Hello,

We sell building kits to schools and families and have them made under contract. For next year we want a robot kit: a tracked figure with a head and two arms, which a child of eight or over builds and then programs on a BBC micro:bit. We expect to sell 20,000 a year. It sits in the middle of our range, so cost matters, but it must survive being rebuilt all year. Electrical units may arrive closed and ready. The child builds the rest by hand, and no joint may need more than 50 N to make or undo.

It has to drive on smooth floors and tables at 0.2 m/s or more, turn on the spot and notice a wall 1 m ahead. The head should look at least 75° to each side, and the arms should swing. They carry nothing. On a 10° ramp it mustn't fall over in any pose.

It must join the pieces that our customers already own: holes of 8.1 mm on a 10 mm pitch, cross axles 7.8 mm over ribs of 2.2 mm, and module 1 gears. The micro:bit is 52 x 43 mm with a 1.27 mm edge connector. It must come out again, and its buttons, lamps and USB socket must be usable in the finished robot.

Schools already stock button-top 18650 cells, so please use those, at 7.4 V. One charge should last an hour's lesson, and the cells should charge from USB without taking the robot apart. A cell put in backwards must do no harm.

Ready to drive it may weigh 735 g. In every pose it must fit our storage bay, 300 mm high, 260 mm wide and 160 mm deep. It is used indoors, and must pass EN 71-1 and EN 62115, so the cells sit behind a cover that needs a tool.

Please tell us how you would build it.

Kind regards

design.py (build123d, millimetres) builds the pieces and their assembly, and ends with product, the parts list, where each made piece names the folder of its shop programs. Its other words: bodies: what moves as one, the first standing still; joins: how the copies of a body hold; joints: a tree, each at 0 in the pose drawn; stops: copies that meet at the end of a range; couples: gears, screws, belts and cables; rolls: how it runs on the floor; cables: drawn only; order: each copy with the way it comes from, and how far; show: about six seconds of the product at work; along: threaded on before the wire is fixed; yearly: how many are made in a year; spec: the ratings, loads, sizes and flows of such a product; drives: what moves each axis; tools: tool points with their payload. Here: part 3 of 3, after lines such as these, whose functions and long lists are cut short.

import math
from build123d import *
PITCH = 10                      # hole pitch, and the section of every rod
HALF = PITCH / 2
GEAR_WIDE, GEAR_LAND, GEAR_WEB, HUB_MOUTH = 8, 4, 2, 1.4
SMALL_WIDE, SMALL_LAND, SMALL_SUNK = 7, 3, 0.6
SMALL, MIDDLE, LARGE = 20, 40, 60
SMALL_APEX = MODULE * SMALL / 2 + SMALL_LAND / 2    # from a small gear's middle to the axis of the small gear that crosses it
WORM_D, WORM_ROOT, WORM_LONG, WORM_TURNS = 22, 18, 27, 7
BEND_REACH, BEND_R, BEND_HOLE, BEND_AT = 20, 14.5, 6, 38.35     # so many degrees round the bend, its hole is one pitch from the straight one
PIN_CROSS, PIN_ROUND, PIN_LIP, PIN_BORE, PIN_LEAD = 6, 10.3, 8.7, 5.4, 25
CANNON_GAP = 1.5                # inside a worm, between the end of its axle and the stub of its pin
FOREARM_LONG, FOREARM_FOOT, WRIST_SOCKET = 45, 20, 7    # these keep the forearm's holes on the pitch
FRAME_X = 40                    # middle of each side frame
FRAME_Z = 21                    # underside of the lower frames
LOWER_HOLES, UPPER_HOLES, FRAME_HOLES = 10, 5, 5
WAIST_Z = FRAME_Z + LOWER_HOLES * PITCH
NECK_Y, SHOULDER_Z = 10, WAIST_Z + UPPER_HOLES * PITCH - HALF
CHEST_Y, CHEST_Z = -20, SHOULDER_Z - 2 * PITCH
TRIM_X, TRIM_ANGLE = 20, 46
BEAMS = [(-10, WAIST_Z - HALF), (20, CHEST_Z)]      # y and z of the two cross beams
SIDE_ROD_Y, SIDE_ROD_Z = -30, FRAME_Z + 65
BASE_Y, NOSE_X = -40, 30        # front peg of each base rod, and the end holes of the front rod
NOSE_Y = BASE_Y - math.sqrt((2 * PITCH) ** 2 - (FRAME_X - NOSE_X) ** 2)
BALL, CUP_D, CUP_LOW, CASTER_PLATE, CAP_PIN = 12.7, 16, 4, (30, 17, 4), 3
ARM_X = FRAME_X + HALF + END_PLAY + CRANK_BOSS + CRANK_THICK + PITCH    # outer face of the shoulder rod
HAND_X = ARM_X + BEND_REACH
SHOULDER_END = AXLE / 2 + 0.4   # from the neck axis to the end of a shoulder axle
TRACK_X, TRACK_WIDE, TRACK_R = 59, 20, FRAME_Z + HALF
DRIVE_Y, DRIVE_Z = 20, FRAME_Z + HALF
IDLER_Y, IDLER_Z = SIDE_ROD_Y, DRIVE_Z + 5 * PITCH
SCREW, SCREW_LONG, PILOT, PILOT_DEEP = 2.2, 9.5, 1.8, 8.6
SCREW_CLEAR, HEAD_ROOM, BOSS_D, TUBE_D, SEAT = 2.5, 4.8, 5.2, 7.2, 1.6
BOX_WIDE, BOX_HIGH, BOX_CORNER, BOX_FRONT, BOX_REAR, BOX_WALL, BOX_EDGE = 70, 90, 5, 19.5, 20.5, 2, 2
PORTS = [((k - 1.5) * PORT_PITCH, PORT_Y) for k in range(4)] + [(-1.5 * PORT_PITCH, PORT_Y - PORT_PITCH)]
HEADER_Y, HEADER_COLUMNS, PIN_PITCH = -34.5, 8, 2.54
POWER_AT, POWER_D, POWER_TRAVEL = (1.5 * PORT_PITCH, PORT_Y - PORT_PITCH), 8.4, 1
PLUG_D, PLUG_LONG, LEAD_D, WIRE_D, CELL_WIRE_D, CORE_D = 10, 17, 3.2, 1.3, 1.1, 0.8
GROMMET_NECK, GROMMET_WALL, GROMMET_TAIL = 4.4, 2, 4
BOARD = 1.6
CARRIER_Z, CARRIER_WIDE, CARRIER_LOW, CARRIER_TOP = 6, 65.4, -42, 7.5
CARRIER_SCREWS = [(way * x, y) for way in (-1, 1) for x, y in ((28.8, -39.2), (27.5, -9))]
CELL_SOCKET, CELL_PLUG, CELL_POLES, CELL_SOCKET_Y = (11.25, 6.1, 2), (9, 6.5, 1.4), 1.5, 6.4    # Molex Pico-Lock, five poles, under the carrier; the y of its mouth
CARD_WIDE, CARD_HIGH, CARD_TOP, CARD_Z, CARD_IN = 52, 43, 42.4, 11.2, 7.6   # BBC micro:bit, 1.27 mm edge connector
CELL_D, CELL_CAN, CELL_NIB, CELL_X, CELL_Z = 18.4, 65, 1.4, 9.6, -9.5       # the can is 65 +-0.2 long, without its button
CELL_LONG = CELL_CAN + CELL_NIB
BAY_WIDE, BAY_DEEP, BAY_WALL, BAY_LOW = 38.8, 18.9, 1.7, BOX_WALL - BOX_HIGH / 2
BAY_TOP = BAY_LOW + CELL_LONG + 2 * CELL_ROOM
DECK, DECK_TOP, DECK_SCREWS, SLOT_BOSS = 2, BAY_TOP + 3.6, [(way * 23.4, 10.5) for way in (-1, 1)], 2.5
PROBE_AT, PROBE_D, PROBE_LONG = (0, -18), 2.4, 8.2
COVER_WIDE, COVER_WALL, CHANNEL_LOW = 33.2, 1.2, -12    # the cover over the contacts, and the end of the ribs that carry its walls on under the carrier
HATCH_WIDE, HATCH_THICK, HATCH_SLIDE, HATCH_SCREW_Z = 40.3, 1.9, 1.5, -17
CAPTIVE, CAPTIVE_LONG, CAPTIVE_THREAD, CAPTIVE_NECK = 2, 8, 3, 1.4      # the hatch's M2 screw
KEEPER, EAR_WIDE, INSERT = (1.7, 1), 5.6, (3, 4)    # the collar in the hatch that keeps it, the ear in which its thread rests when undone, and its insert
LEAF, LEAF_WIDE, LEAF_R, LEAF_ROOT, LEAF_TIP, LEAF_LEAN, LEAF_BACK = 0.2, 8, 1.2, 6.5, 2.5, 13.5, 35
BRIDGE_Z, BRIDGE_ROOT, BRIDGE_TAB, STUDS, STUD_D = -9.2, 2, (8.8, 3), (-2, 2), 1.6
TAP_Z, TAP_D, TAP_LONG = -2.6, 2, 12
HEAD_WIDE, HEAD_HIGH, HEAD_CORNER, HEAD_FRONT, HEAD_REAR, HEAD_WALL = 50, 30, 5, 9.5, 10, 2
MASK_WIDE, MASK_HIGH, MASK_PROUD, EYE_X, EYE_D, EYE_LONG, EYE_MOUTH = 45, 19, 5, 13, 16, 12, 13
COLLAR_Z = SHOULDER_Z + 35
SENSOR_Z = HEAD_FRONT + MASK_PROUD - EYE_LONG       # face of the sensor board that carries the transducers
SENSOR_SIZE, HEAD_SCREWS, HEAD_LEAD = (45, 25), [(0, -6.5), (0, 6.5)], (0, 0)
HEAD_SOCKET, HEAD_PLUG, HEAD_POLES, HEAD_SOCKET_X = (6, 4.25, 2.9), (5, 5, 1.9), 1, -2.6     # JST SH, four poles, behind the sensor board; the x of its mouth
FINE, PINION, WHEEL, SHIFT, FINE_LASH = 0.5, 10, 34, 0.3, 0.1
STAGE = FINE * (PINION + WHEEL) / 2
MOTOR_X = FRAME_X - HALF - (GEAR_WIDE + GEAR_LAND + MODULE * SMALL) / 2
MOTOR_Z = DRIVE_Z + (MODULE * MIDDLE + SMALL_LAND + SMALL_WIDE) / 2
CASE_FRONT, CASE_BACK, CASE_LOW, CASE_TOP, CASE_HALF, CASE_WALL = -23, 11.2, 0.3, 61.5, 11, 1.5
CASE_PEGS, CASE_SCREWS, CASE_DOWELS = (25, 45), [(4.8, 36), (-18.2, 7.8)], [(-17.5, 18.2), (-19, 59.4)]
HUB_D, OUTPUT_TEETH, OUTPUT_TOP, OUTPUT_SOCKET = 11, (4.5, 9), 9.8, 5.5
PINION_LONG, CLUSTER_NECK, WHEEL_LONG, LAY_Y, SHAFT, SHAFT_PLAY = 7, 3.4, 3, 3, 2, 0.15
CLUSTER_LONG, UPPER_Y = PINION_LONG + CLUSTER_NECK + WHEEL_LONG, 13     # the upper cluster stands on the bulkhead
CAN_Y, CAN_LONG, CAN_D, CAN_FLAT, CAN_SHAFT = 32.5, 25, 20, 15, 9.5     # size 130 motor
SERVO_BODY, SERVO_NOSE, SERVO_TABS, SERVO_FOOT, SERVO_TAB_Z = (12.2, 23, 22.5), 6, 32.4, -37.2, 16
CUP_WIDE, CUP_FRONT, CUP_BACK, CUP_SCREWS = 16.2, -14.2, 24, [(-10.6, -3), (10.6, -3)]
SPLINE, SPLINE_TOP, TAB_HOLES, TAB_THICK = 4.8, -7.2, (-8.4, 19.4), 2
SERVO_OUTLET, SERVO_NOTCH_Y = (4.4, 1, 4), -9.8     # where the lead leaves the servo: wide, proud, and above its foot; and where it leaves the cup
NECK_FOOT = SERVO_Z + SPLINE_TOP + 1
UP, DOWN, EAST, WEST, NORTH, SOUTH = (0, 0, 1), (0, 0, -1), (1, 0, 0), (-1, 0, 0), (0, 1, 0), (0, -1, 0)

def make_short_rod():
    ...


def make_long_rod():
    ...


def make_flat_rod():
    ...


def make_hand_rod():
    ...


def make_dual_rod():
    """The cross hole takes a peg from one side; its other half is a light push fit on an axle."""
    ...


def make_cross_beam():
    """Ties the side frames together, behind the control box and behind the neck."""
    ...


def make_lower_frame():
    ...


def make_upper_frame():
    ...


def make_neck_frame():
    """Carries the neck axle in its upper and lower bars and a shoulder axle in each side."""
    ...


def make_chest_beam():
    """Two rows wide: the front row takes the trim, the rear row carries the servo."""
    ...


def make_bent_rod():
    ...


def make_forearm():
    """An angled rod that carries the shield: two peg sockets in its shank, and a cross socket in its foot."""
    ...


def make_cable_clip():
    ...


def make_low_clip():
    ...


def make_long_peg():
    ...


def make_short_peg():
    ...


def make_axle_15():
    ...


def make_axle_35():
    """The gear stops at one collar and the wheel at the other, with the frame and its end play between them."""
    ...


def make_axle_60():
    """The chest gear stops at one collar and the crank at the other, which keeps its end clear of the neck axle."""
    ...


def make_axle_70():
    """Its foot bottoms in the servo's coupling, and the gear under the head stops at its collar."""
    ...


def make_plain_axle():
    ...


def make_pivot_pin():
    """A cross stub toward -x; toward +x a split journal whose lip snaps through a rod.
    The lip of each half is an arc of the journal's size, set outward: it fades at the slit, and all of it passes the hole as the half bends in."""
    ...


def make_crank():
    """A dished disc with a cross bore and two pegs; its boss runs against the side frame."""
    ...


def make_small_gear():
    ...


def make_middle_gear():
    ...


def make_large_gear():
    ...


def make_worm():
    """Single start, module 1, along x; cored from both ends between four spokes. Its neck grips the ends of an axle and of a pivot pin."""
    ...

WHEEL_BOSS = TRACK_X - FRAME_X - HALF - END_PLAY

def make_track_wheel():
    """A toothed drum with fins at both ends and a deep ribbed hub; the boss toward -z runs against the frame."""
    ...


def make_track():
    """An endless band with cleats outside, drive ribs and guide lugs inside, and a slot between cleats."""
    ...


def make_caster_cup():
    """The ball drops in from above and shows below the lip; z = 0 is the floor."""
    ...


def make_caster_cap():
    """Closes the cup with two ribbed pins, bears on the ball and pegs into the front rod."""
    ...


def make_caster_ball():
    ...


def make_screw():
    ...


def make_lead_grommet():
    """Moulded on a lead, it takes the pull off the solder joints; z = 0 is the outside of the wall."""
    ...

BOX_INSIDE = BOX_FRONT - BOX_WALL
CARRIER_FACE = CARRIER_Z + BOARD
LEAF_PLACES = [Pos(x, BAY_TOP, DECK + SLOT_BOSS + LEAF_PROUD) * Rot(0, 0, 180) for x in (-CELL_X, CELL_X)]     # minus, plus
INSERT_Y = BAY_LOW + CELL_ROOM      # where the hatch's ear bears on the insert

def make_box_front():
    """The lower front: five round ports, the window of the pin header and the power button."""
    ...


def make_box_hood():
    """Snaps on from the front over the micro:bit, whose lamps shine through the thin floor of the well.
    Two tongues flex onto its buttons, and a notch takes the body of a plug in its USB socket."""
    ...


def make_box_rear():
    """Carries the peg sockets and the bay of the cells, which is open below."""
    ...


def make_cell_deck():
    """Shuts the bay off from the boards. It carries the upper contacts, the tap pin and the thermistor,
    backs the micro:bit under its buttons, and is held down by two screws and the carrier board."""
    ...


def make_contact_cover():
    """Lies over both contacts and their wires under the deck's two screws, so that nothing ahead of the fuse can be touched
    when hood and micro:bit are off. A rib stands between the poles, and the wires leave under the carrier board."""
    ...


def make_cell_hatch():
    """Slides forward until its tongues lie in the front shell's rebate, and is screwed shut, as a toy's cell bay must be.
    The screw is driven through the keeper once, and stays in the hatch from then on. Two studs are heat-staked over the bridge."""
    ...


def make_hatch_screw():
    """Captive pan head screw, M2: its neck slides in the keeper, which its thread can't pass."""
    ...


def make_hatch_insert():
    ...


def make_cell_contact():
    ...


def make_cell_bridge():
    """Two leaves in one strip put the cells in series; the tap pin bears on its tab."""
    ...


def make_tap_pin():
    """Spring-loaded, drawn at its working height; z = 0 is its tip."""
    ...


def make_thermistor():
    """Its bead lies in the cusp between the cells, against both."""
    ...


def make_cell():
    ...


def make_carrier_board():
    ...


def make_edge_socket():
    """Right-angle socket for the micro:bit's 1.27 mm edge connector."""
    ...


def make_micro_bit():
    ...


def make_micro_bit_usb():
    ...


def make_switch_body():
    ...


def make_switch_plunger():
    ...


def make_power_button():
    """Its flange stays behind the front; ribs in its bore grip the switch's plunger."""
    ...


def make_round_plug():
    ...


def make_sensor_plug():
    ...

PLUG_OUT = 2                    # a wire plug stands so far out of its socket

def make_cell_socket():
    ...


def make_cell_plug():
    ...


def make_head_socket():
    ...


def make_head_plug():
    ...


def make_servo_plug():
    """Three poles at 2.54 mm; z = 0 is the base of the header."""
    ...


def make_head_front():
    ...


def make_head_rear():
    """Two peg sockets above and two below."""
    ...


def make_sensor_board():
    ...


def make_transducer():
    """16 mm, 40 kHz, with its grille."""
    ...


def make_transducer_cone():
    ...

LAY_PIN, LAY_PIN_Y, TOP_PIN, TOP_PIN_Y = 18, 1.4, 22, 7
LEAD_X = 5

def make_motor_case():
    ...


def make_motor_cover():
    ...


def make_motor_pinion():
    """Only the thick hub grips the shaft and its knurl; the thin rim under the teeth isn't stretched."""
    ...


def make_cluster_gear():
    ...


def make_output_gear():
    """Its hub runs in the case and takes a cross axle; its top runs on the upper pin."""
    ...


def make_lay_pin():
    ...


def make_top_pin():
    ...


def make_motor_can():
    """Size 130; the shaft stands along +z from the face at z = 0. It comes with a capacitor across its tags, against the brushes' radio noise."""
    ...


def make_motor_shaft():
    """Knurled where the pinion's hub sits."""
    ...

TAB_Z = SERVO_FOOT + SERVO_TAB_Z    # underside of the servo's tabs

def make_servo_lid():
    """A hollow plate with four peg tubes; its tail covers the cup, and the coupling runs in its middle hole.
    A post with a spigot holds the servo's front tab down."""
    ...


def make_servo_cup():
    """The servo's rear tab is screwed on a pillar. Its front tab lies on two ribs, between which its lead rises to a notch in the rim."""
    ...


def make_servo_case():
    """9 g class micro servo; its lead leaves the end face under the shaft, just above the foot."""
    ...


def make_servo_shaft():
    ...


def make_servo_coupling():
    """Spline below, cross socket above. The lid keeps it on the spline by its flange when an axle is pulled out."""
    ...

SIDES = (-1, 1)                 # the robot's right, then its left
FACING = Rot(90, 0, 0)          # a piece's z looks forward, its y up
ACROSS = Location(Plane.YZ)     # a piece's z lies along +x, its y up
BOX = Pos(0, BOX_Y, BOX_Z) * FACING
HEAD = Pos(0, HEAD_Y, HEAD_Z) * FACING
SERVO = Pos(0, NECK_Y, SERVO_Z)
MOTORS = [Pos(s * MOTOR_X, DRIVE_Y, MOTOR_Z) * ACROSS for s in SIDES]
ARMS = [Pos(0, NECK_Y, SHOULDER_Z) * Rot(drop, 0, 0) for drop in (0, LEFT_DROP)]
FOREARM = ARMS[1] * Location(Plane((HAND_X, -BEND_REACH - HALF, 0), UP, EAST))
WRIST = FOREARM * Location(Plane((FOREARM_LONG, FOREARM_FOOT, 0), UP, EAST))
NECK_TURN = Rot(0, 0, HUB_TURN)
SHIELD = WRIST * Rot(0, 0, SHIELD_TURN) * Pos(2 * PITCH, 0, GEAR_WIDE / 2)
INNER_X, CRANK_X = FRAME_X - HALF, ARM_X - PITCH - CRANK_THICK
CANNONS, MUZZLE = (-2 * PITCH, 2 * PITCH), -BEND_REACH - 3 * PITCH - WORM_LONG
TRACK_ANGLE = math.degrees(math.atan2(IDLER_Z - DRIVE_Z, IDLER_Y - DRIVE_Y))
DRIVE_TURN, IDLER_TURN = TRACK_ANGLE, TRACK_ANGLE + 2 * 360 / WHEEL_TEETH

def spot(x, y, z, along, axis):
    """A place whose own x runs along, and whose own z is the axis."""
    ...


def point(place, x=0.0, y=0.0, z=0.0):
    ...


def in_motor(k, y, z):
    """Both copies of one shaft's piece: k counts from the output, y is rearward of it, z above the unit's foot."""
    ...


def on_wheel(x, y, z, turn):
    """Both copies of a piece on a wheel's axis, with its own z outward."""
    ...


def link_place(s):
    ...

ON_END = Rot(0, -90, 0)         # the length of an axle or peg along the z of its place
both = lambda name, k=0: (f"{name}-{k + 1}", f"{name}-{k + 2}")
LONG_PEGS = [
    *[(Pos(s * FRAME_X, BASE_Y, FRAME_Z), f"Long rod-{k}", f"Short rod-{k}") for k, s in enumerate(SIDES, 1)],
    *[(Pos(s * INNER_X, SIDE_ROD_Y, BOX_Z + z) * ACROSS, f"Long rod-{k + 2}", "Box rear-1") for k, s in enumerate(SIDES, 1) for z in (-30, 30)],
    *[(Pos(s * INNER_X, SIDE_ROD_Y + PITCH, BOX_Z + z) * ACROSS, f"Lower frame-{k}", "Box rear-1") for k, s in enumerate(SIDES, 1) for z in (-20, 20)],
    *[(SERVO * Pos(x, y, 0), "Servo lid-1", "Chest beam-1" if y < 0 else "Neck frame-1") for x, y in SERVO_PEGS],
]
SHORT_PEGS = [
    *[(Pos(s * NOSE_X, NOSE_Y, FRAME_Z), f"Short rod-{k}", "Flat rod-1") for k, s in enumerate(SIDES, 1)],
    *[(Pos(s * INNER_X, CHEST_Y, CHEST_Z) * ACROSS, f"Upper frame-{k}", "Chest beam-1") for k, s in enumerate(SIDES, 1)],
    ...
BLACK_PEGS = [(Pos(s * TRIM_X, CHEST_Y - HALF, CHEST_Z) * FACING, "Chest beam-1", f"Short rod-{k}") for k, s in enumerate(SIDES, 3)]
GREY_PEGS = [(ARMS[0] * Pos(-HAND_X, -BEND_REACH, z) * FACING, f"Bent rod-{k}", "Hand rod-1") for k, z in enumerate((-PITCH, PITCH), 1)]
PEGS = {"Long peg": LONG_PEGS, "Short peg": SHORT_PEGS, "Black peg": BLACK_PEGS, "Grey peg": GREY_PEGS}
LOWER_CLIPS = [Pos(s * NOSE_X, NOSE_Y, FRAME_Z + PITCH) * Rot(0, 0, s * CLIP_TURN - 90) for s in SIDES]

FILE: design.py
UPPER_CLIPS = [spot(s * (FRAME_X + HALF), CHEST_Y, WAIST_Z + HALF, SOUTH, (s, 0, 0)) for s in SIDES]
PLUGS = [BOX * Pos(x, y, BOX_FRONT) for x, y in PORTS[1:4]]
SERVO_PLUG = BOX * Pos(-(HEADER_COLUMNS - 1) * PIN_PITCH / 2, HEADER_Y, CARRIER_FACE + PIN_PITCH)
TURNED = Rot(180, 0, 0)
HATCH = BOX * spot(0, BAY_LOW, 0, EAST, NORTH)
CELL_MOUTH = BOX * spot(0, CELL_SOCKET_Y, CARRIER_Z, WEST, DOWN)
HEAD_MOUTH = HEAD * spot(HEAD_SOCKET_X, 0, SENSOR_Z - BOARD, NORTH, DOWN)
SCREWS = [
    *[BOX * Pos(x, y, CARRIER_Z - SEAT) * TURNED for x, y in CARRIER_SCREWS],
    *[BOX * Pos(x, y, DECK + COVER_WALL) for x, y in DECK_SCREWS],
    *[unit * Pos(x, y, SEAT) for unit in MOTORS for x, y in CASE_SCREWS],
    *[HEAD * Pos(x, y, SENSOR_Z - BOARD - SEAT) * TURNED for x, y in HEAD_SCREWS],
    SERVO * Pos(0, TAB_HOLES[1], TAB_Z + TAB_THICK),
    *[SERVO * Pos(x, y, -PITCH - 2) * TURNED for x, y in CUP_SCREWS],
]
GROMMETS = [*[unit * spot(LEAD_X, CASE_TOP, 0, EAST, NORTH) for unit in MOTORS], HEAD * Pos(*HEAD_LEAD, -HEAD_REAR) * TURNED]

if __name__ == "__main__":
    short_rod, long_rod, dual_rod, hand_rod, bent_rod = make_short_rod(), make_long_rod(), make_dual_rod(), make_hand_rod(), make_bent_rod()
    lower_frame, upper_frame, cable_clip, crank, worm = make_lower_frame(), make_upper_frame(), make_cable_clip(), make_crank(), make_worm()
    long_peg, short_peg, pivot_pin, axle_15, axle_35, axle_60 = make_long_peg(), make_short_peg(), make_pivot_pin(), make_axle_15(), make_axle_35(), make_axle_60()
    small_gear, middle_gear, track_wheel, track = make_small_gear(), make_middle_gear(), make_track_wheel(), make_track()
    motor_case, motor_cover = make_motor_case(), make_motor_cover()
    output_gear, cluster_gear, motor_pinion = make_output_gear(), make_cluster_gear(), make_motor_pinion()
    motor_can, motor_shaft, lay_pin, top_pin = make_motor_can(), make_motor_shaft(), make_lay_pin(), make_top_pin()
    cell, cell_contact, motor_plug, transducer, transducer_cone = make_cell(), make_cell_contact(), make_round_plug(), make_transducer(), make_transducer_cone()
    cross_beam, plain_axle, screw, lead_grommet = make_cross_beam(), make_plain_axle(), make_screw(), make_lead_grommet()
    assembly = Compound(children=[
        *[Pos(s * FRAME_X, 0, (FRAME_Z + WAIST_Z) / 2) * ACROSS * lower_frame for s in SIDES],  # Lower frame
        *[Pos(s * FRAME_X, 0, WAIST_Z + UPPER_HOLES * HALF) * ACROSS * upper_frame for s in SIDES],  # Upper frame
        Pos(0, NECK_Y, SHOULDER_Z) * FACING * make_neck_frame(),  # Neck frame-1
        Pos(0, CHEST_Y, CHEST_Z) * make_chest_beam(),  # Chest beam-1
        Pos(0, *BEAMS[0]) * cross_beam,  # Cross beam-1
        Pos(0, *BEAMS[1]) * cross_beam,  # Rear beam-1
        Pos(0, CHEST_Y, CHEST_Z + PITCH) * FACING * dual_rod,  # Dual rod-1
        SHIELD * Pos(0, 0, GEAR_WIDE / 2 + HALF) * FACING * dual_rod,  # Dual rod-2
        *[spot(s * FRAME_X, BASE_Y + 3 * PITCH, FRAME_Z - HALF, NORTH, UP) * long_rod for s in SIDES],  # Long rod
        *[spot(s * FRAME_X, SIDE_ROD_Y, SIDE_ROD_Z, UP, EAST) * long_rod for s in SIDES],  # Long rod
        *[link_place(s) * short_rod for s in SIDES],  # Short rod
        *[Pos(s * TRIM_X, CHEST_Y - PITCH, CHEST_Z) * FACING * Rot(0, 0, 90 - s * (90 - TRIM_ANGLE)) * Pos(PITCH, 0, 0) * short_rod for s in SIDES],  # Short rod
        *[arm * spot(s * (ARM_X - HALF), 0, 0, UP, EAST) * short_rod for s, arm in zip(SIDES, ARMS)],  # Short rod
        Pos(0, NOSE_Y, FRAME_Z - HALF / 2) * make_flat_rod(),  # Flat rod-1
        Pos(0, NOSE_Y, 0) * make_caster_cup(),  # Caster cup-1
        Pos(0, NOSE_Y, 0) * make_caster_cap(),  # Caster cap-1
        Pos(0, NOSE_Y, BALL / 2) * make_caster_ball(),  # Caster ball-1
        *[place * cable_clip for place in (*LOWER_CLIPS, UPPER_CLIPS[0])],  # Cable clip
        UPPER_CLIPS[1] * make_low_clip(),  # Low clip-1
        *[place * ON_END * long_peg for place, *_ in LONG_PEGS],  # Long peg
        *[place * ON_END * short_peg for place, *_ in SHORT_PEGS],  # Short peg
        *[place * ON_END * short_peg for place, *_ in BLACK_PEGS],  # Black peg
        *[place * ON_END * short_peg for place, *_ in GREY_PEGS],  # Grey peg

        *[place * track_wheel for place in on_wheel(TRACK_X, DRIVE_Y, DRIVE_Z, DRIVE_TURN)],  # Track wheel
        *[place * track_wheel for place in on_wheel(TRACK_X, IDLER_Y, IDLER_Z, IDLER_TURN)],  # Track wheel
        *[place * track for place in on_wheel(TRACK_X, (DRIVE_Y + IDLER_Y) / 2, (DRIVE_Z + IDLER_Z) / 2, TRACK_ANGLE)],  # Track
        *[place * ON_END * axle_35 for place in on_wheel(INNER_X - GEAR_WIDE, DRIVE_Y, DRIVE_Z, DRIVE_TURN)],  # Axle 35
        *[place * middle_gear for place in on_wheel(INNER_X - GEAR_WIDE / 2, DRIVE_Y, DRIVE_Z, DRIVE_TURN)],  # Middle gear
        *[place * Rot(0, 90, 0) * pivot_pin for place in on_wheel(TRACK_X - WHEEL_BOSS, IDLER_Y, IDLER_Z, IDLER_TURN)],  # Pivot pin
        *[place * small_gear for place in in_motor(0, 0, -SMALL_WIDE / 2)],  # Motor gear
        *[place * ON_END * axle_15 for place in in_motor(0, 0, OUTPUT_SOCKET - 15)],  # Axle 15
        *[unit * motor_case for unit in MOTORS],  # Motor case
        *[unit * motor_cover for unit in MOTORS],  # Motor cover
        *[place * output_gear for place in in_motor(0, 0, 0)],  # Output gear
        *[place * cluster_gear for place in in_motor(1, -STAGE, LAY_Y)],  # Cluster gear
        *[place * cluster_gear for place in in_motor(2, 0, UPPER_Y)],  # Cluster gear
        *[place * motor_pinion for place in in_motor(3, -STAGE, CAN_Y - CAN_SHAFT)],  # Motor pinion
        *[unit * spot(-STAGE, LAY_PIN_Y, 0, EAST, NORTH) * lay_pin for unit in MOTORS],  # Lay pin
        *[unit * spot(0, TOP_PIN_Y, 0, EAST, NORTH) * top_pin for unit in MOTORS],  # Top pin
        *[unit * spot(-STAGE, CAN_Y, 0, EAST, SOUTH) * motor_can for unit in MOTORS],  # Motor
        *[unit * spot(-STAGE, CAN_Y, 0, EAST, SOUTH) * motor_shaft for unit in MOTORS],  # Motor shaft

        SERVO * make_servo_lid(),  # Servo lid-1
        SERVO * make_servo_cup(),  # Servo cup-1
        SERVO * make_servo_case(),  # Servo-1
        SERVO * NECK_TURN * make_servo_shaft(),  # Servo shaft-1
        SERVO * NECK_TURN * make_servo_coupling(),  # Servo coupling-1
        Pos(0, NECK_Y, NECK_FOOT) * NECK_TURN * ON_END * make_axle_70(),  # Axle 70-1
        *[arm * Pos(s * SMALL_APEX, 0, 0) * ACROSS * small_gear for s, arm in zip(SIDES, ARMS)],  # Chest gear
        Pos(0, NECK_Y, SHOULDER_Z - SMALL_APEX) * NECK_TURN * small_gear,  # Chest gear-3
        Pos(0, NECK_Y, COLLAR_Z) * NECK_TURN * middle_gear,  # Middle gear-3
        HEAD * make_head_front(),  # Head front-1
        HEAD * make_head_rear(),  # Head rear-1
        HEAD * Pos(0, 0, SENSOR_Z) * TURNED * make_sensor_board(),  # Sensor board-1
        HEAD_MOUTH * make_head_socket(),  # Head socket-1
        HEAD_MOUTH * make_head_plug(),  # Head plug-1
        *[HEAD * Pos(s * EYE_X, 0, SENSOR_Z) * transducer for s in SIDES],  # Transducer
        *[HEAD * Pos(s * EYE_X, 0, SENSOR_Z + EYE_LONG - 4) * transducer_cone for s in SIDES],  # Transducer cone

        *[arm * spot(s * SHOULDER_END, 0, 0, (s, 0, 0), UP) * axle_60 for s, arm in zip(SIDES, ARMS)],  # Axle 60
        *[arm * spot(s * CRANK_X, 0, 0, UP, (s, 0, 0)) * crank for s, arm in zip(SIDES, ARMS)],  # Crank
        *[arm * spot(s * ARM_X, 0, z, (s, 0, 0), (0, 0, -s)) * bent_rod for s, arm in zip(SIDES, ARMS) for z in (-PITCH, PITCH)],  # Bent rod
        *[ARMS[0] * spot(-HAND_X, -BEND_REACH - y, 0, UP, SOUTH) * hand_rod for y in (HALF, HALF + 2 * PITCH)],  # Hand rod
        *[ARMS[0] * spot(-HAND_X, MUZZLE + PIN_CROSS + CANNON_GAP, z, NORTH, UP) * plain_axle for z in CANNONS],  # Plain axle
        *[ARMS[0] * spot(-HAND_X, MUZZLE + WORM_LONG, z, SOUTH, UP) * worm for z in CANNONS],  # Worm
        *[ARMS[0] * spot(-HAND_X, MUZZLE, z, SOUTH, EAST) * pivot_pin for z in CANNONS],  # Pivot pin
        FOREARM * make_forearm(),  # Forearm-1
        WRIST * Pos(0, 0, -WRIST_SOCKET) * ON_END * axle_15,  # Axle 15-3
        SHIELD * make_large_gear(),  # Large gear-1
        SHIELD * Pos(0, 0, GEAR_WIDE + PITCH) * NECK_TURN * middle_gear,  # Middle gear-4
        SHIELD * Pos(0, 0, 1.5 * GEAR_WIDE + PITCH) * NECK_TURN * TURNED * ON_END * axle_35,  # Axle 35-3

        BOX * make_box_rear(),  # Box rear-1
        BOX * make_box_front(),  # Box front-1
        BOX * make_box_hood(),  # Box hood-1
        BOX * make_cell_deck(),  # Cell deck-1
        BOX * make_contact_cover(),  # Contact cover-1
        HATCH * make_cell_hatch(),  # Cell hatch-1
        HATCH * Pos(0, -HATCH_SCREW_Z, -HATCH_THICK) * TURNED * make_hatch_screw(),  # Hatch screw-1
        BOX * spot(0, INSERT_Y, HATCH_SCREW_Z, EAST, SOUTH) * make_hatch_insert(),  # Hatch insert-1

        BOX * spot(0, BAY_LOW, BRIDGE_Z, UP, WEST) * make_cell_bridge(),  # Cell bridge-1
        BOX * spot(0, BAY_LOW + LEAF, TAP_Z, EAST, NORTH) * make_tap_pin(),  # Tap pin-1
        BOX * Pos(*PROBE_AT, DECK) * make_thermistor(),  # Thermistor-1
        *[BOX * spot(s * CELL_X, (BAY_LOW + BAY_TOP - s * CELL_LONG) / 2, CELL_Z, EAST, (0, s, 0)) * cell for s in SIDES],  # Cell
        *[BOX * place * cell_contact for place in LEAF_PLACES],  # Cell contact
        BOX * Pos(0, 0, CARRIER_Z) * make_carrier_board(),  # Carrier board-1
        CELL_MOUTH * make_cell_socket(),  # Cell socket-1
        CELL_MOUTH * make_cell_plug(),  # Cell plug-1
        BOX * make_edge_socket(),  # Edge socket-1
        BOX * make_micro_bit(),  # Micro bit-1
        BOX * make_micro_bit_usb(),  # Micro bit USB-1
        BOX * Pos(*POWER_AT, CARRIER_FACE) * make_switch_body(),  # Power switch-1
        BOX * Pos(*POWER_AT, CARRIER_FACE) * make_switch_plunger(),  # Switch plunger-1
        BOX * Pos(*POWER_AT, BOX_INSIDE - 1.5) * make_power_button(),  # Power button-1
        *[place * motor_plug for place in PLUGS[::2]],  # Round plug
        PLUGS[1] * make_sensor_plug(),  # Sensor plug-1
        SERVO_PLUG * make_servo_plug(),  # Servo plug-1
        *[place * lead_grommet for place in GROMMETS],  # Lead grommet
        *[place * screw for place in SCREWS],  # Screw
    ])


# ======================================================================== the product

GREY, DARK, BLACK, WHITE = "#8b8c90 plastic", "#606166 plastic", "#1c1c1e plastic", "#e4e4e2 plastic"
BLUE, MAGENTA, YELLOW, LEAD_GREY = "#0a9fd0 plastic", "#b5176c plastic", "#e2c012 plastic", "#96979c plastic"
ACETAL = "acetal (POM)"
MOTOR_NAME = "DC motor size 130, 7.4 V, 9500 rpm, 4 mN m and 0.8 A at stall, knurled shaft, 100 nF suppression capacitor across its tags"
SERVO_NAME = "micro servo, metal gears, 180 degrees, 5 V, 0.22 N m and 0.7 A at stall"
SWITCH_NAME = "latching push switch 5.8 x 5.8, 30 V 0.1 A"
CARD_NAME = "BBC micro:bit V2 computer board, 3.3 V"
EYE_NAME = "ultrasonic transducer 16 mm, 40 kHz"


def made(finish, *names, material="ABS", folder=None):
    return {name: {"folder": folder or name.lower().replace(" ", "_"), "material": material, "finish": finish} for name in names}


def copies(name, *numbers):
    return [f"{name}-{n}" for n in numbers]


def put(names, way=None, travel=30):
    names = [names] if isinstance(names, str) else list(names)
    return {"put": names, "from": list(way), "travel": travel} if way else {"put": names}


def group(name, *steps):
    return {"group": name, "steps": list(steps)}


def heading(place, way):
    return [round(v, 4) for v in (place * Pos(*way)).position - place.position]


def lead(d, finish, *stops, body="torso"):
    """A cable through its stops: a point, a point with its direction, or a body's name, which holds for the stops after it."""
    places = []
    for stop in stops:
        if isinstance(stop, str):
            body = stop
        else:
            places.append((body, *((stop, None) if len(stop) == 3 else stop)))
    through = []
    for k, (on, at, way) in enumerate(places):
        before, after = Vector(places[max(k - 1, 0)][1]), Vector(places[min(k + 1, len(places) - 1)][1])
        through.append([on, list(at), [round(v, 3) for v in (Vector(way) if way else after - before).normalized()]])
    return {"d": d, "finish": finish, "through": through}


NAMES = dict(zip(SIDES, ("right", "left")))
FORWARD_R, FORWARD_L = (heading(arm, SOUTH) for arm in ARMS)
SHIELD_WAY, SHIELD_BACK = heading(SHIELD, UP), heading(SHIELD, DOWN)

pieces = {
    **made(GREY, "Lower frame", "Upper frame", "Neck frame", "Hand rod", "Caster cup", "Caster cap"),
    **made(GREY, "Motor case", "Motor cover", "Servo lid", "Servo cup"),
    **made(GREY, "Cable clip", "Low clip", material="PP"),
    **made(GREY, "Rear beam", folder="cross_beam"),
    **made(DARK, "Dual rod"),
    **made("#2e2e30 plastic", "Chest beam"),
    **made(BLUE, "Long rod", "Short rod", "Flat rod", "Cross beam", "Forearm", "Middle gear", "Worm"),
    **made(MAGENTA, "Bent rod"),
    **made(YELLOW, "Crank", "Large gear", "Track wheel"),
    **made(WHITE, "Box front", "Box hood", "Cell deck", "Contact cover", "Power button", "Head front"),
    **made("#b9babc plastic", "Box rear", "Cell hatch", "Head rear"),
    **made(MAGENTA, "Long peg", "Short peg", material=ACETAL),
    **made(BLACK, "Black peg", material=ACETAL, folder="short_peg"),
    **made(GREY, "Grey peg", material=ACETAL, folder="short_peg"),
    **made(BLACK, "Axle 15", "Axle 35", "Axle 60", "Axle 70", "Plain axle", "Servo coupling", material=ACETAL),
    **made(YELLOW, "Pivot pin", material=ACETAL),
    **made(MAGENTA, "Chest gear", material=ACETAL, folder="small_gear"),
    **made(BLUE, "Motor gear", material=ACETAL, folder="small_gear"),
    **made("white plastic", "Output gear", "Cluster gear", "Motor pinion", material=ACETAL),
    **made("black rubber", "Track", material="TPE"),
    **made("nickel", "Cell contact", "Cell bridge", material="stainless spring steel 301"),
    **made("black plastic", "Carrier board", "Sensor board", material="FR4"),
    "Caster ball": {"bought": "acetal precision ball 12.7", "finish": "white plastic", "material": ACETAL, "grams": 1.5},
    "Motor": {"bought": MOTOR_NAME, "finish": "zinc steel", "material": "steel DC01", "grams": 17},
    "Motor shaft": {"bought": MOTOR_NAME, "finish": "steel", "material": "steel C45", "grams": 0.9},
    "Lay pin": {"bought": f"ISO2338 {SHAFT}x{LAY_PIN}"},
    "Top pin": {"bought": f"ISO2338 {SHAFT}x{TOP_PIN}"},
    "Servo": {"bought": SERVO_NAME, "finish": "black plastic", "material": "PA6", "grams": 13},
    "Servo shaft": {"bought": SERVO_NAME, "finish": "brass", "material": "brass C360", "grams": 1},
    "Transducer": {"bought": EYE_NAME, "finish": "black plastic", "material": "ABS", "grams": 2},
    "Transducer cone": {"bought": EYE_NAME, "finish": "aluminium", "material": "aluminium 1050-H14", "grams": 0.3},
    "Cell": {"bought": "lithium-ion cell 18650, button top, 3.7 V 2600 mAh 5 A", "finish": "blue plastic", "material": "steel DC01", "grams": 45},
    "Edge socket": {"bought": "micro:bit edge connector, right angle, 1.27 mm", "finish": "black plastic", "material": "PBT-GF30", "grams": 6},
    "Micro bit": {"bought": CARD_NAME, "finish": "black plastic", "material": "FR4", "grams": 8},
    "Micro bit USB": {"bought": CARD_NAME, "finish": "stainless steel", "material": "stainless steel 304", "grams": 0.3},
    "Power switch": {"bought": SWITCH_NAME, "finish": "black plastic", "material": "PA6", "grams": 0.4},
    "Switch plunger": {"bought": SWITCH_NAME, "finish": "white plastic", "material": ACETAL, "grams": 0.1},
    "Round plug": {"bought": "4-pole round plug, motor key, moulded on its lead, 2 A", "finish": LEAD_GREY, "material": "PVC", "grams": 3},
    "Sensor plug": {"bought": "4-pole round plug, sensor key, moulded on its lead, 2 A", "finish": LEAD_GREY, "material": "PVC", "grams": 3},
    "Cell socket": {"bought": "Molex Pico-Lock socket 504050-0591, 5 poles, 3 A", "finish": "black plastic", "material": "PA6", "grams": 0.2},
    "Cell plug": {"bought": "Molex Pico-Lock plug 504051-0501, crimped on its wires, 3 A", "finish": "black plastic", "material": "PA6", "grams": 0.1},
    "Head socket": {"bought": "JST SH socket SM04B-SRSS-TB, 4 poles, 1 A", "finish": "white plastic", "material": "PA6", "grams": 0.1},
    "Head plug": {"bought": "JST SH plug SHR-04V-S, crimped on its lead, 1 A", "finish": "white plastic", "material": "PA6", "grams": 0.1},
    "Servo plug": {"bought": "3-pole servo plug 2.54 mm, crimped on its lead, 3 A", "finish": "#4a4a4c plastic", "material": "PA6", "grams": 0.4},
    "Lead grommet": {"bought": "strain relief grommet, moulded on a 3.2 lead", "finish": LEAD_GREY, "material": "TPE", "grams": 0.1},
    "Tap pin": {"bought": "spring-loaded contact pin 2 x 12, knurled, 1 A", "finish": "brass", "material": "brass C360", "grams": 0.2},
    "Thermistor": {"bought": "NTC thermistor 10k, epoxy bead on leads", "finish": "black plastic", "material": "PA6", "grams": 0.1},
    "Screw": {"bought": f"TAPPING {SCREW}x{SCREW_LONG}"},
    "Hatch screw": {"bought": f"captive pan head screw M{CAPTIVE} x {CAPTIVE_LONG}, necked", "finish": "stainless steel", "material": "stainless steel 304", "grams": 0.2,
                    "threads": [{"male": True, "d": CAPTIVE, "pitch": 0.4, "from": [0, 0, CAPTIVE_THREAD - CAPTIVE_LONG], "to": [0, 0, -CAPTIVE_LONG]}]},
    "Hatch insert": {"bought": f"INSERT M{CAPTIVE}x{INSERT[1]}"},
}
for springy in ("Cell contact", "Cell bridge", *PEGS):
    pieces[springy]["flexible"] = True
pieces["Cell hatch"]["set"] = True

bodies = {
    "torso": ["Lower frame-1"],
    "head": ["Servo shaft-1", "Servo coupling-1", "Axle 70-1", "Chest gear-3", "Middle gear-3", "Head front-1", "Head rear-1", "Sensor board-1", "Head socket-1", "Head plug-1",
             *both("Transducer"), *both("Transducer cone"), *copies("Short peg", 12, 13), *copies("Screw", 11, 12), "Lead grommet-3"],
    "right arm": ["Chest gear-1", "Crank-1", "Short rod-5", "Axle 60-1", *both("Plain axle"), *both("Bent rod"), *both("Grey peg"),
                  *both("Hand rod"), *both("Worm"), *both("Pivot pin", 2)],
    "left arm": ["Chest gear-2", "Crank-2", "Axle 60-2", "Short rod-6", *both("Bent rod", 2), *both("Short peg", 13), "Forearm-1",
                 "Axle 15-3", "Large gear-1", "Axle 35-3", "Dual rod-2", "Middle gear-4"],
    "ball": ["Caster ball-1"],
    "button": ["Power button-1", "Switch plunger-1"],
}
joins = [[f"{name}-{k}", other, "press"] for name, pegs in PEGS.items() for k, (_, *pair) in enumerate(pegs, 1) for other in pair]
joins += [[a, b, "press"] for a, others in (
    ("Servo coupling-1", ["Servo shaft-1", "Axle 70-1"]),
    ("Axle 70-1", ["Chest gear-3", "Middle gear-3"]),
    ("Caster cap-1", ["Caster cup-1", "Flat rod-1"]),
    ("Cable clip-3", ["Upper frame-1"]),
    ("Low clip-1", ["Upper frame-2"]),
    ("Plain axle-1", [*both("Hand rod"), "Worm-1"]),
    ("Plain axle-2", [*both("Hand rod"), "Worm-2"]),
    ("Worm-1", ["Pivot pin-3"]),
    ("Worm-2", ["Pivot pin-4"]),
    ("Axle 15-3", ["Forearm-1", "Large gear-1"]),
    ("Axle 35-3", ["Large gear-1", "Dual rod-2", "Middle gear-4"]),
    ("Cell deck-1", [*both("Cell contact"), "Tap pin-1"]),
    ("Box rear-1", ["Hatch insert-1"]),                 # pressed in hot
    ("Box front-1", [*both("Round plug"), "Sensor plug-1"]),    # these and the servo plug are held mainly by their contacts on the board's pins
    ("Edge socket-1", ["Micro bit-1"]),                 # in these three it is the spring contacts that grip
    ("Cell socket-1", ["Cell plug-1"]),
    ("Head socket-1", ["Head plug-1"]),
    ("Power button-1", ["Switch plunger-1"]),
) for b in others]
joins += [["Box hood-1", "Box rear-1", "snap"], ["Lead grommet-3", "Head rear-1", "snap"], ["Cell hatch-1", "Cell bridge-1", "stake"], ["Thermistor-1", "Cell deck-1", "glue"]]
joins += [[board, other, "solder"] for board, others in (
    ("Micro bit-1", ["Micro bit USB-1"]),
    ("Carrier board-1", ["Edge socket-1", "Cell socket-1", "Power switch-1"]),
    ("Sensor board-1", [*both("Transducer"), "Head socket-1"]),
) for other in others]

hinge = lambda name, moves, at, axis, **more: {"name": name, "type": "hinge", "on": "torso", "moves": moves, "at": list(at), "axis": list(axis), **more}
NECK_RANGE = [-90, 90]
joints = [
    hinge("neck", "head", (0, NECK_Y, SHOULDER_Z), UP, range=NECK_RANGE),
    {"name": "caster", "type": "ball", "on": "torso", "moves": "ball", "at": [0, NOSE_Y, BALL / 2], "axis": list(UP), "slack": True},
    # The switch latches at one press and lets go at the next; the slide is only its stroke
    {"name": "power", "type": "slide", "on": "torso", "moves": "button", "at": point(BOX, *POWER_AT, BOX_INSIDE), "axis": list(NORTH), "range": [0, POWER_TRAVEL],
     "holds_by": ["Power switch-1", "Switch plunger-1"]},
]
stops = [{"joint": "power", "at": 0, "between": ["Power button-1", "Box front-1"]},
         {"joint": "power", "at": POWER_TRAVEL, "between": ["Switch plunger-1", "Power switch-1"]}]
couples, units, finishing = [], [], []
# The servo drives the neck directly. Each track is geared 78.6:1 from its motor, and keeps 65% of the torque.
# The program ramps the tracks' speed over 0.3 s; thrown from full reverse to full ahead, the robot rears.
drives = [{"joint": "neck", "by": ["Servo-1", "Servo shaft-1"], "rated": 0.08, "peak": 0.22, "speed": 300}]

for k, s in enumerate(SIDES, 1):
    side, outward, inward = NAMES[s], (s, 0, 0), (-s, 0, 0)
    own = lambda name, more=0: f"{name}-{k + more}"
    shafts = (("output", 0, [own("Output gear"), own("Axle 15"), own("Motor gear")]), ("lower cluster", -STAGE, [own("Cluster gear")]),
              ("upper cluster", 0, [own("Cluster gear", 2)]), ("rotor", -STAGE, [own("Motor pinion"), own("Motor shaft")]))
    bodies[f"{side} drive wheel"] = [own("Track wheel"), own("Axle 35"), own("Middle gear")]
    bodies[f"{side} idler"] = [own("Track wheel", 2), own("Pivot pin")]     # the pin's lip snaps through the side rod, and turns in it
    joints += [hinge(f"{side} shoulder", f"{side} arm", (s * FRAME_X, NECK_Y, SHOULDER_Z), EAST, range=NECK_RANGE),
               hinge(f"{side} track", f"{side} drive wheel", (s * FRAME_X, DRIVE_Y, DRIVE_Z), EAST),
               hinge(f"{side} idler", f"{side} idler", (s * FRAME_X, IDLER_Y, IDLER_Z), EAST)]
    couples += [{"follows": f"{side} shoulder", "drive": "neck", "ratio": s, "between": [own("Chest gear"), "Chest gear-3"]},
                {"follows": f"{side} idler", "drive": f"{side} track", "between": [own("Track wheel", 2), own("Track wheel")], "belt": own("Track")},
                {"follows": f"{side} output", "drive": f"{side} track", "ratio": -s * MIDDLE / SMALL, "between": [own("Motor gear"), own("Middle gear")]}]
    for n, (name, y, parts) in enumerate(shafts):
        bodies[f"{side} {name}"] = parts
        joints.append(hinge(f"{side} {name}", f"{side} {name}", (s * MOTOR_X, DRIVE_Y + y, MOTOR_Z + PITCH), UP))
        if n:
            couples.append({"follows": f"{side} {name}", "drive": f"{side} {shafts[n - 1][0]}", "ratio": -WHEEL / PINION,
                            "between": [parts[0], shafts[n - 1][2][0]]})
    drives.append({"joint": f"{side} track", "by": [own("Motor"), own("Motor shaft")], "rated": 0.06, "peak": 0.2, "speed": 720})
    joins += [[own(*a), own(*b), "press"] for a, b in (
        (("Lower frame",), ("Upper frame",)), (("Lower frame",), ("Long rod",)), (("Cable clip",), ("Short rod",)),
        (("Axle 35",), ("Track wheel",)), (("Axle 35",), ("Middle gear",)), (("Pivot pin",), ("Track wheel", 2)),
        (("Axle 15",), ("Output gear",)), (("Axle 15",), ("Motor gear",)), (("Motor pinion",), ("Motor shaft",)),
        (("Axle 60",), ("Chest gear",)), (("Axle 60",), ("Crank",)), (("Crank",), ("Short rod", 4)),
        (("Bent rod", k - 1), ("Short rod", 4)), (("Bent rod", k), ("Short rod", 4)))]
    units += [
        group(f"{side} motor", put([own("Motor"), own("Motor shaft")]), put(own("Motor pinion"), DOWN, 8)),
        group(f"{side} train", put(own("Output gear")), put(own("Top pin"), UP, 6), put(own("Cluster gear"), UP, 30), put(own("Lay pin"), UP, 20),
              put(own("Cluster gear", 2), UP, 20), put(f"@{side} motor", UP, 12)),
        group(f"{side} motor unit", put(own("Motor case")), put(f"@{side} train", EAST), put(own("Lead grommet"), EAST), put(own("Motor cover"), EAST),
              put(both("Screw", 4 + 2 * k), EAST), put(own("Axle 15"), DOWN, 10), put(own("Motor gear"), DOWN, 14)),
        group(f"{side} drive axle", put(own("Middle gear")), put(own("Axle 35"), outward, 12)),
        group(f"{side} side", put(own("Lower frame")), put(own("Upper frame"), UP, 12), put(own("Long rod"), DOWN, 12), put(own("Long peg"), UP, 12),
              put(own("Short rod"), UP, 12), put(own("Cable clip"), UP, 8), put(f"@{side} drive axle", inward, 35),
              put(both("Short peg", 4 + 2 * k), inward, 8), put(f"@{side} motor unit", inward, 40)),
        group(f"{side} side rod", put(own("Long rod", 2)), put(own("Pivot pin"), inward)),
    ]
    finishing += [
        put(both("Long peg", 2 * k), outward, 25), put(f"@{side} side rod", outward),
        put([own("Track wheel"), own("Track wheel", 2)], outward),
        put(own("Track"), outward),     # it is stretched a little to lift its guide lugs over the teeth
        {"put": [own("Chest gear")], "path": [[0, 0, 3], [0, 30, 0]]}, put(f"@{side} arm", outward, 50),
    ]

order = [
    *units,
    group("servo", put("Servo cup-1"), put(["Servo-1", "Servo shaft-1"], UP), put("Screw-13", UP, 20), put("Servo coupling-1", UP, 8),
          put("Servo lid-1", UP, 20), put(both("Screw", 13), DOWN, 30)),
    group("chest", put("@servo"), put(copies("Long peg", 11, 12, 13, 14), UP, 12), put("Chest beam-1", UP, 12), put("Neck frame-1", UP, 12),
          put("Chest gear-3", NORTH), put("Axle 70-1", UP, 60), put("Short peg-11", UP, 8), put("Dual rod-1", UP, 8)),
    group("carrier", put("Carrier board-1"), put("Cell socket-1", NORTH, 10), put("Edge socket-1", SOUTH, 10), put(["Power switch-1", "Switch plunger-1"], SOUTH, 10),
          put("Power button-1", SOUTH, 10)),
    group("deck", put("Cell deck-1"), put(both("Cell contact"), NORTH, 8), put("Tap pin-1", DOWN, 12), put("Thermistor-1", SOUTH, 10)),
    group("hatch", put("Cell bridge-1"), put("Cell hatch-1", DOWN, 8)),
    group("box", put("Box rear-1"), put("Hatch insert-1", DOWN, 10), put("@deck", SOUTH), put("@carrier", SOUTH), put("Cell plug-1", UP, 8),
          put("Contact cover-1", SOUTH), put(both("Screw", 4), SOUTH, 15), put("Box front-1", SOUTH), put(copies("Screw", 1, 2, 3, 4), NORTH, 40)),
    *[group(f"eye {k}", put([f"Transducer-{k}", f"Transducer cone-{k}"])) for k in (1, 2)],
    group("sensor", put("Sensor board-1"), put("Head socket-1", NORTH, 10), put("@eye 1", SOUTH, 10), put("@eye 2", SOUTH, 10)),
    group("head back", put("Head rear-1"), put("Lead grommet-3", NORTH, 10)),
    group("head", put("Head front-1"), put("@sensor", NORTH, 20), put("Head plug-1", EAST, 6), put("@head back", NORTH, 10), put(both("Screw", 10), NORTH, 25)),
    group("caster", put("Caster cup-1"), put("Caster ball-1", UP, 15), put("Caster cap-1", UP, 10), put("Flat rod-1", UP, 10), put(both("Short peg"), UP, 8)),
    group("right arm", put("Short rod-5"), put("Crank-1", EAST, 10), put("Axle 60-1", EAST, 25), put(both("Bent rod"), WEST, 10), put(both("Grey peg"), FORWARD_R, 8),
          put("Hand rod-1", FORWARD_R, 10), put(both("Plain axle"), FORWARD_R), put("Hand rod-2", FORWARD_R, 35),
          put(both("Worm"), FORWARD_R), put(both("Pivot pin", 2), FORWARD_R, 10)),
    group("shield", put("Middle gear-4"), put("Axle 35-3", SHIELD_BACK, 12), put("Dual rod-2", SHIELD_BACK, 30), put("Large gear-1", SHIELD_BACK, 22)),
    group("left arm", put("Short rod-6"), put("Crank-2", WEST, 10), put("Axle 60-2", WEST, 25), put(both("Bent rod", 2), EAST, 10), put(both("Short peg", 13), FORWARD_L, 8),
          put("Forearm-1", FORWARD_L, 10), put("Axle 15-3", SHIELD_WAY, 10), put("@shield", SHIELD_WAY, 20)),
    put("@right side"), put([*both("Long peg", 6), *copies("Short peg", 3, 5, 16)], EAST, 15),
    put("@box", EAST, 90), put("Cross beam-1", EAST, 80), put("@chest", EAST, 80), put("Rear beam-1", EAST, 80),
    put([*both("Long peg", 8), *copies("Short peg", 4, 6, 17)], EAST, 15), put("@left side", EAST, 50), put("@caster", DOWN, 15),
    *finishing,
    put("Middle gear-3", UP, 12), put(both("Short peg", 11), UP, 8), put("@head", UP, 10),
    put(both("Black peg"), SOUTH, 15), put(both("Short rod", 2), SOUTH, 15), put("Cable clip-3", WEST, 15), put("Low clip-1", EAST, 15),
    put([*both("Round plug"), "Sensor plug-1", "Servo plug-1"], SOUTH, 20),
    # The micro:bit and the cells go in last, and come out again with the robot built.
    {"put": ["Micro bit-1", "Micro bit USB-1"], "path": [[0, 0, CARD_IN + 0.5], [0, -30, 0]]}, put("Box hood-1", SOUTH, 40),
    put(both("Cell"), DOWN, 80), {"put": ["@hatch"], "path": [[0, HATCH_SLIDE, 0], [0, 0, -15]]}, put("Hatch screw-1", DOWN, 12),
]

# Rails, all from the two 18650 cells in series (7.4 V, 5 A), through the cell plug, a 2 A resettable fuse, a two-cell protector
# and the power switch's transistor, which cuts every drive:
#   7.4 V, 1.6 A: TB6612 bridge A -> port 2 -> right motor lead; bridge B -> port 4 -> left motor lead. Its standby pin is pulled low during reset.
#       Each motor has a resettable fuse of 0.25 A, which a stall trips. The motors use poles 3 and 4, and the sensors' supply poles 1 and 2.
#       A suppressor diode across this rail takes what the motors feed back when the robot is pushed along.
#   5 V, 2 A: step-down converter -> resettable fuse -> header column 1 -> servo lead (0.7 A at stall); its signal is pin P1 of the micro:bit.
#   3.3 V, 0.3 A: regulator -> diode -> edge socket -> micro:bit, so that its USB lead feeds nothing back;
#       regulator -> port 3 -> head lead (supply, ground, trigger P2, echo P8) -> head plug -> sensor board -> both transducers.
# The cells are charged from the USB port by a step-up charger, which a thermistor between them stops when they are hot.
# The bridge on the hatch links the cells, and the tap pin leads their middle to the protector.
in_box = lambda x, y, z: point(BOX, x, y, z)
plug_end = lambda k: (point(PLUGS[k], z=PLUG_LONG - 2.8), SOUTH)
through_clip = lambda clip, reach, way, aside=0.0: (point(clip[0], reach, aside, clip[1]), way)
LOW_JAWS, HIGH_JAWS = [(place, PITCH - 2.7) for place in LOWER_CLIPS], list(zip(UPPER_CLIPS, (PITCH - 2.7, HALF / 2)))
mouth = lambda k: (point(GROMMETS[k], z=GROMMET_TAIL), heading(GROMMETS[k], DOWN))
inside = lambda k: (point(GROMMETS[k], z=-GROMMET_WALL - 2), heading(GROMMETS[k], DOWN))
leaf_tag = lambda k: point(BOX * LEAF_PLACES[k], 0, LEAF + CELL_WIRE_D / 2, -0.8)
cell_pole = lambda n: (in_box(n * CELL_POLES, CELL_SOCKET_Y + PLUG_OUT, CARRIER_Z - CELL_SOCKET[2] / 2), DOWN)

# Each lead loops down from its plug, climbs through a lower clip and beside the box, and turns inward behind an upper clip.
RIGHT_MOTOR_WAY = [
    plug_end(0), (-10, -78.5, 61.5), (-17.5, -80, 49), (-22.5, -77, 33), ((-29.5, -71.5, 27.5), (-0.85, 0.5, 0)), ((-35, -68.5, 30.5), (-0.6, 0.4, 0.7)),
    through_clip(LOW_JAWS[0], 12, UP), (-38, -61, 50), (-39.5, -46.5, 64), ((-42, -41.5, 85), UP), ((-42.5, -36.5, 122), (-0.4, 0.7, 0.6)), (-46.5, -33, 125),
    through_clip(HIGH_JAWS[0], 11.5, WEST), (-63, -25.5, 129.5), (-61.5, -14.5, 136), ((-45, -5, 140.5), (0.85, 0.5, 0.1)),
    (-30, 9.5, 137), (-22, 22.5, 130), mouth(0), inside(0),
]
LEFT_MOTOR_WAY = [
    plug_end(2), (22.5, -77, 62.5), (22, -81, 54.5), (20, -79, 36), ((27.5, -71.5, 28), (0.9, 0.5, 0)), ((33.5, -68.5, 30.5), (0.65, 0.3, 0.7)),
    through_clip(LOW_JAWS[1], 12, UP, -1.6), (37.5, -63.5, 48), (40.5, -45, 63), ((38, -40, 85.5), UP), ((36.5, -36.5, 120), (0, 0.8, 0.6)), (40, -30, 124.5),
    through_clip(HIGH_JAWS[1], 7.6, EAST), (56, -22, 129.5), (55, -12, 136.5), ((40.5, -1, 143), (-0.8, 0.6, 0)),
    (30.5, 11, 138), (22, 22.5, 130), mouth(1), inside(1),
]
HEAD_WAY = [
    plug_end(1), (8, -80.5, 59), (10, -80, 43.5), (18, -72.5, 26), ((29, -67, 23.5), (0.85, 0.4, 0.3)), ((35.5, -64, 29.5), (0.4, 0.2, 0.9)),
    through_clip(LOW_JAWS[1], 9, UP, 1.4), (38, -60.5, 46.5), (43, -44, 60.5), ((42, -39.5, 86), UP), ((40, -40, 110.5), (-0.4, 0.45, 0.8)), (39, -34.5, 121),
    through_clip(HIGH_JAWS[1], 11.6, EAST), (57.5, -29.5, 135.5), (49, -27.5, 152), (41, -28.5, 168.5), (38.5, -18.5, 177.5), (40, -0.5, 176),
    (42, 20, 181), (37.5, 31, 193), (24, 38, 201), (8, 45, 203), (-5, 44, 210), (-4, 32, 217), "head", mouth(2), inside(2),     # the bow behind the head is the slack for its half turn
]


def servo_way(n):
    """One of the servo's three wires, which lie side by side."""
    side = n * 1.4
    return [
        (point(SERVO_PLUG, 0, -n * PIN_PITCH, 11.5), SOUTH), (-12, -64, 48 - n), (-19, side - 65, 44), (-28, side - 64, 45.5),
        through_clip(LOW_JAWS[0], 7.4, DOWN, -side), (-38, side - 60, 32.8), (-39.5, side - 53, 41),
        ((-36.2, side - 42, 71), UP), ((-36.4, side - 40, 111), UP), (-42, n - 32, 125 + n),
        through_clip(HIGH_JAWS[0], 7.6, WEST, side), (-58, -22, 127 + side), (-54, -10, 133 + side), ((-40, 3 + side, 137), (1, 0.6, -0.2)),
        (-31, 1 + side, 133), (point(SERVO, -24, SERVO_NOTCH_Y + side, -PITCH - 1), EAST),
        (point(SERVO, -CUP_WIDE / 2 - 1, SERVO_NOTCH_Y + side, -PITCH - WIRE_D / 2), EAST),
        (point(SERVO, 2 - CUP_WIDE / 2, SERVO_NOTCH_Y + side, -PITCH - WIRE_D / 2), EAST),
        (point(SERVO, -side, CUP_FRONT + 2.6, TAB_Z + 4), DOWN), (point(SERVO, -side, CUP_FRONT + 2.6, SERVO_FOOT + SERVO_OUTLET[2] + 4.5), DOWN),
        (point(SERVO, -side, -SERVO_NOSE - SERVO_OUTLET[1], SERVO_FOOT + SERVO_OUTLET[2]), NORTH),
    ]


def under_carrier(x, n):
    """A wire from the deck passes under the carrier's socket, and turns back into its pole of the plug."""
    return [(in_box(x, -8, DECK + 0.8), UP), (in_box(x, 12, DECK + 0.8), UP), (in_box((x + n * CELL_POLES) / 2, 18, DECK + 2), SOUTH), cell_pole(n)]


def head_core(n):
    """A core of the head's lead; its loop lets the shells lie side by side while it is plugged in."""
    side, high = n * HEAD_POLES, SENSOR_Z - BOARD - HEAD_SOCKET[2] / 2
    return ["head", inside(2), (point(HEAD, 5, side, -5.5), EAST), (point(HEAD, 16, side, -6.5), EAST), (point(HEAD, 20, side, -4.5), SOUTH),
            (point(HEAD, 16, side, -2.4), WEST), (point(HEAD, 6, side, -2), WEST), (point(HEAD, HEAD_SOCKET_X + PLUG_OUT, side, high), WEST)]


cables = [
    *[lead(LEAD_D, LEAD_GREY, *way) for way in (RIGHT_MOTOR_WAY, LEFT_MOTOR_WAY, HEAD_WAY)],
    *[lead(WIRE_D, finish, *servo_way(n)) for n, finish in ((-1, "white plastic"), (0, "light grey plastic"), (1, "black plastic"))],
    # the cores in the head and in the motor units, and the wires of the cells
    *[lead(CORE_D, f"{colour} plastic", *head_core(1.5 - k)) for k, colour in enumerate(("red", "black", "yellow", "white"))],
    *[lead(CORE_D, finish, inside(k), point(MOTORS[k], 2, CAN_Y + CAN_LONG, z * 0.7), point(MOTORS[k], 7.3 - STAGE, CAN_Y + CAN_LONG + 1, z))
      for k in (0, 1) for finish, z in (("red plastic", -3), ("black plastic", 3))],
    *[lead(CELL_WIRE_D, finish, leaf_tag(k), in_box(s * 12.5, 21, 4.6), in_box(s * 7, 16, 4.8), cell_pole(2 * s))
      for k, (s, finish) in enumerate(zip(SIDES, ("black plastic", "red plastic")))],
    lead(CORE_D, "yellow plastic", (in_box(0, BAY_LOW + LEAF + TAP_LONG, TAP_Z), UP), (in_box(0, BAY_LOW + TAP_LONG + 3, DECK / 2), SOUTH),
         in_box(3, -22, 3.2), *under_carrier(2.5, 1)),
    *[lead(0.6, "black plastic", (in_box(PROBE_AT[0] + n + 0.5, PROBE_AT[1], DECK), SOUTH), in_box(n * CELL_POLES, -15, 3.4), *under_carrier(n * CELL_POLES, n)) for n in (-1, 0)],
]

product = {
    "name": "Tracked micro:bit building-block robot",
    "yearly": 20000,
    "pieces": pieces,
    "bodies": bodies,
    "joins": joins,
    "joints": joints,
    "stops": stops,
    "couples": couples,
    "drives": drives,
    "tools": [{"on": "Worm-2", "at": point(ARMS[0], -HAND_X, MUZZLE, CANNONS[1]), "payload_kg": 0},
              {"on": "Middle gear-4", "at": point(SHIELD, z=1.5 * GEAR_WIDE + PITCH), "payload_kg": 0}],
    "rolls": {"along": list(SOUTH), "wheels": [["right track", "Track wheel-1"], ["left track", "Track wheel-2"]]},
    "cables": cables,
    "order": order,
    "show": [
        {"move": {"power": POWER_TRAVEL}, "seconds": 0.2},
        {"move": {"power": 0}, "seconds": 0.2},
        {"move": {"roll": 150}, "seconds": 1.5},
        {"move": {"neck": 45}, "seconds": 0.9},
        {"move": {"neck": -50}, "seconds": 1.5},
        {"move": {"neck": 0, "roll": 0}, "seconds": 1.7},
    ],
    "spec": {"grams": 735, "volts": 7.4},
}
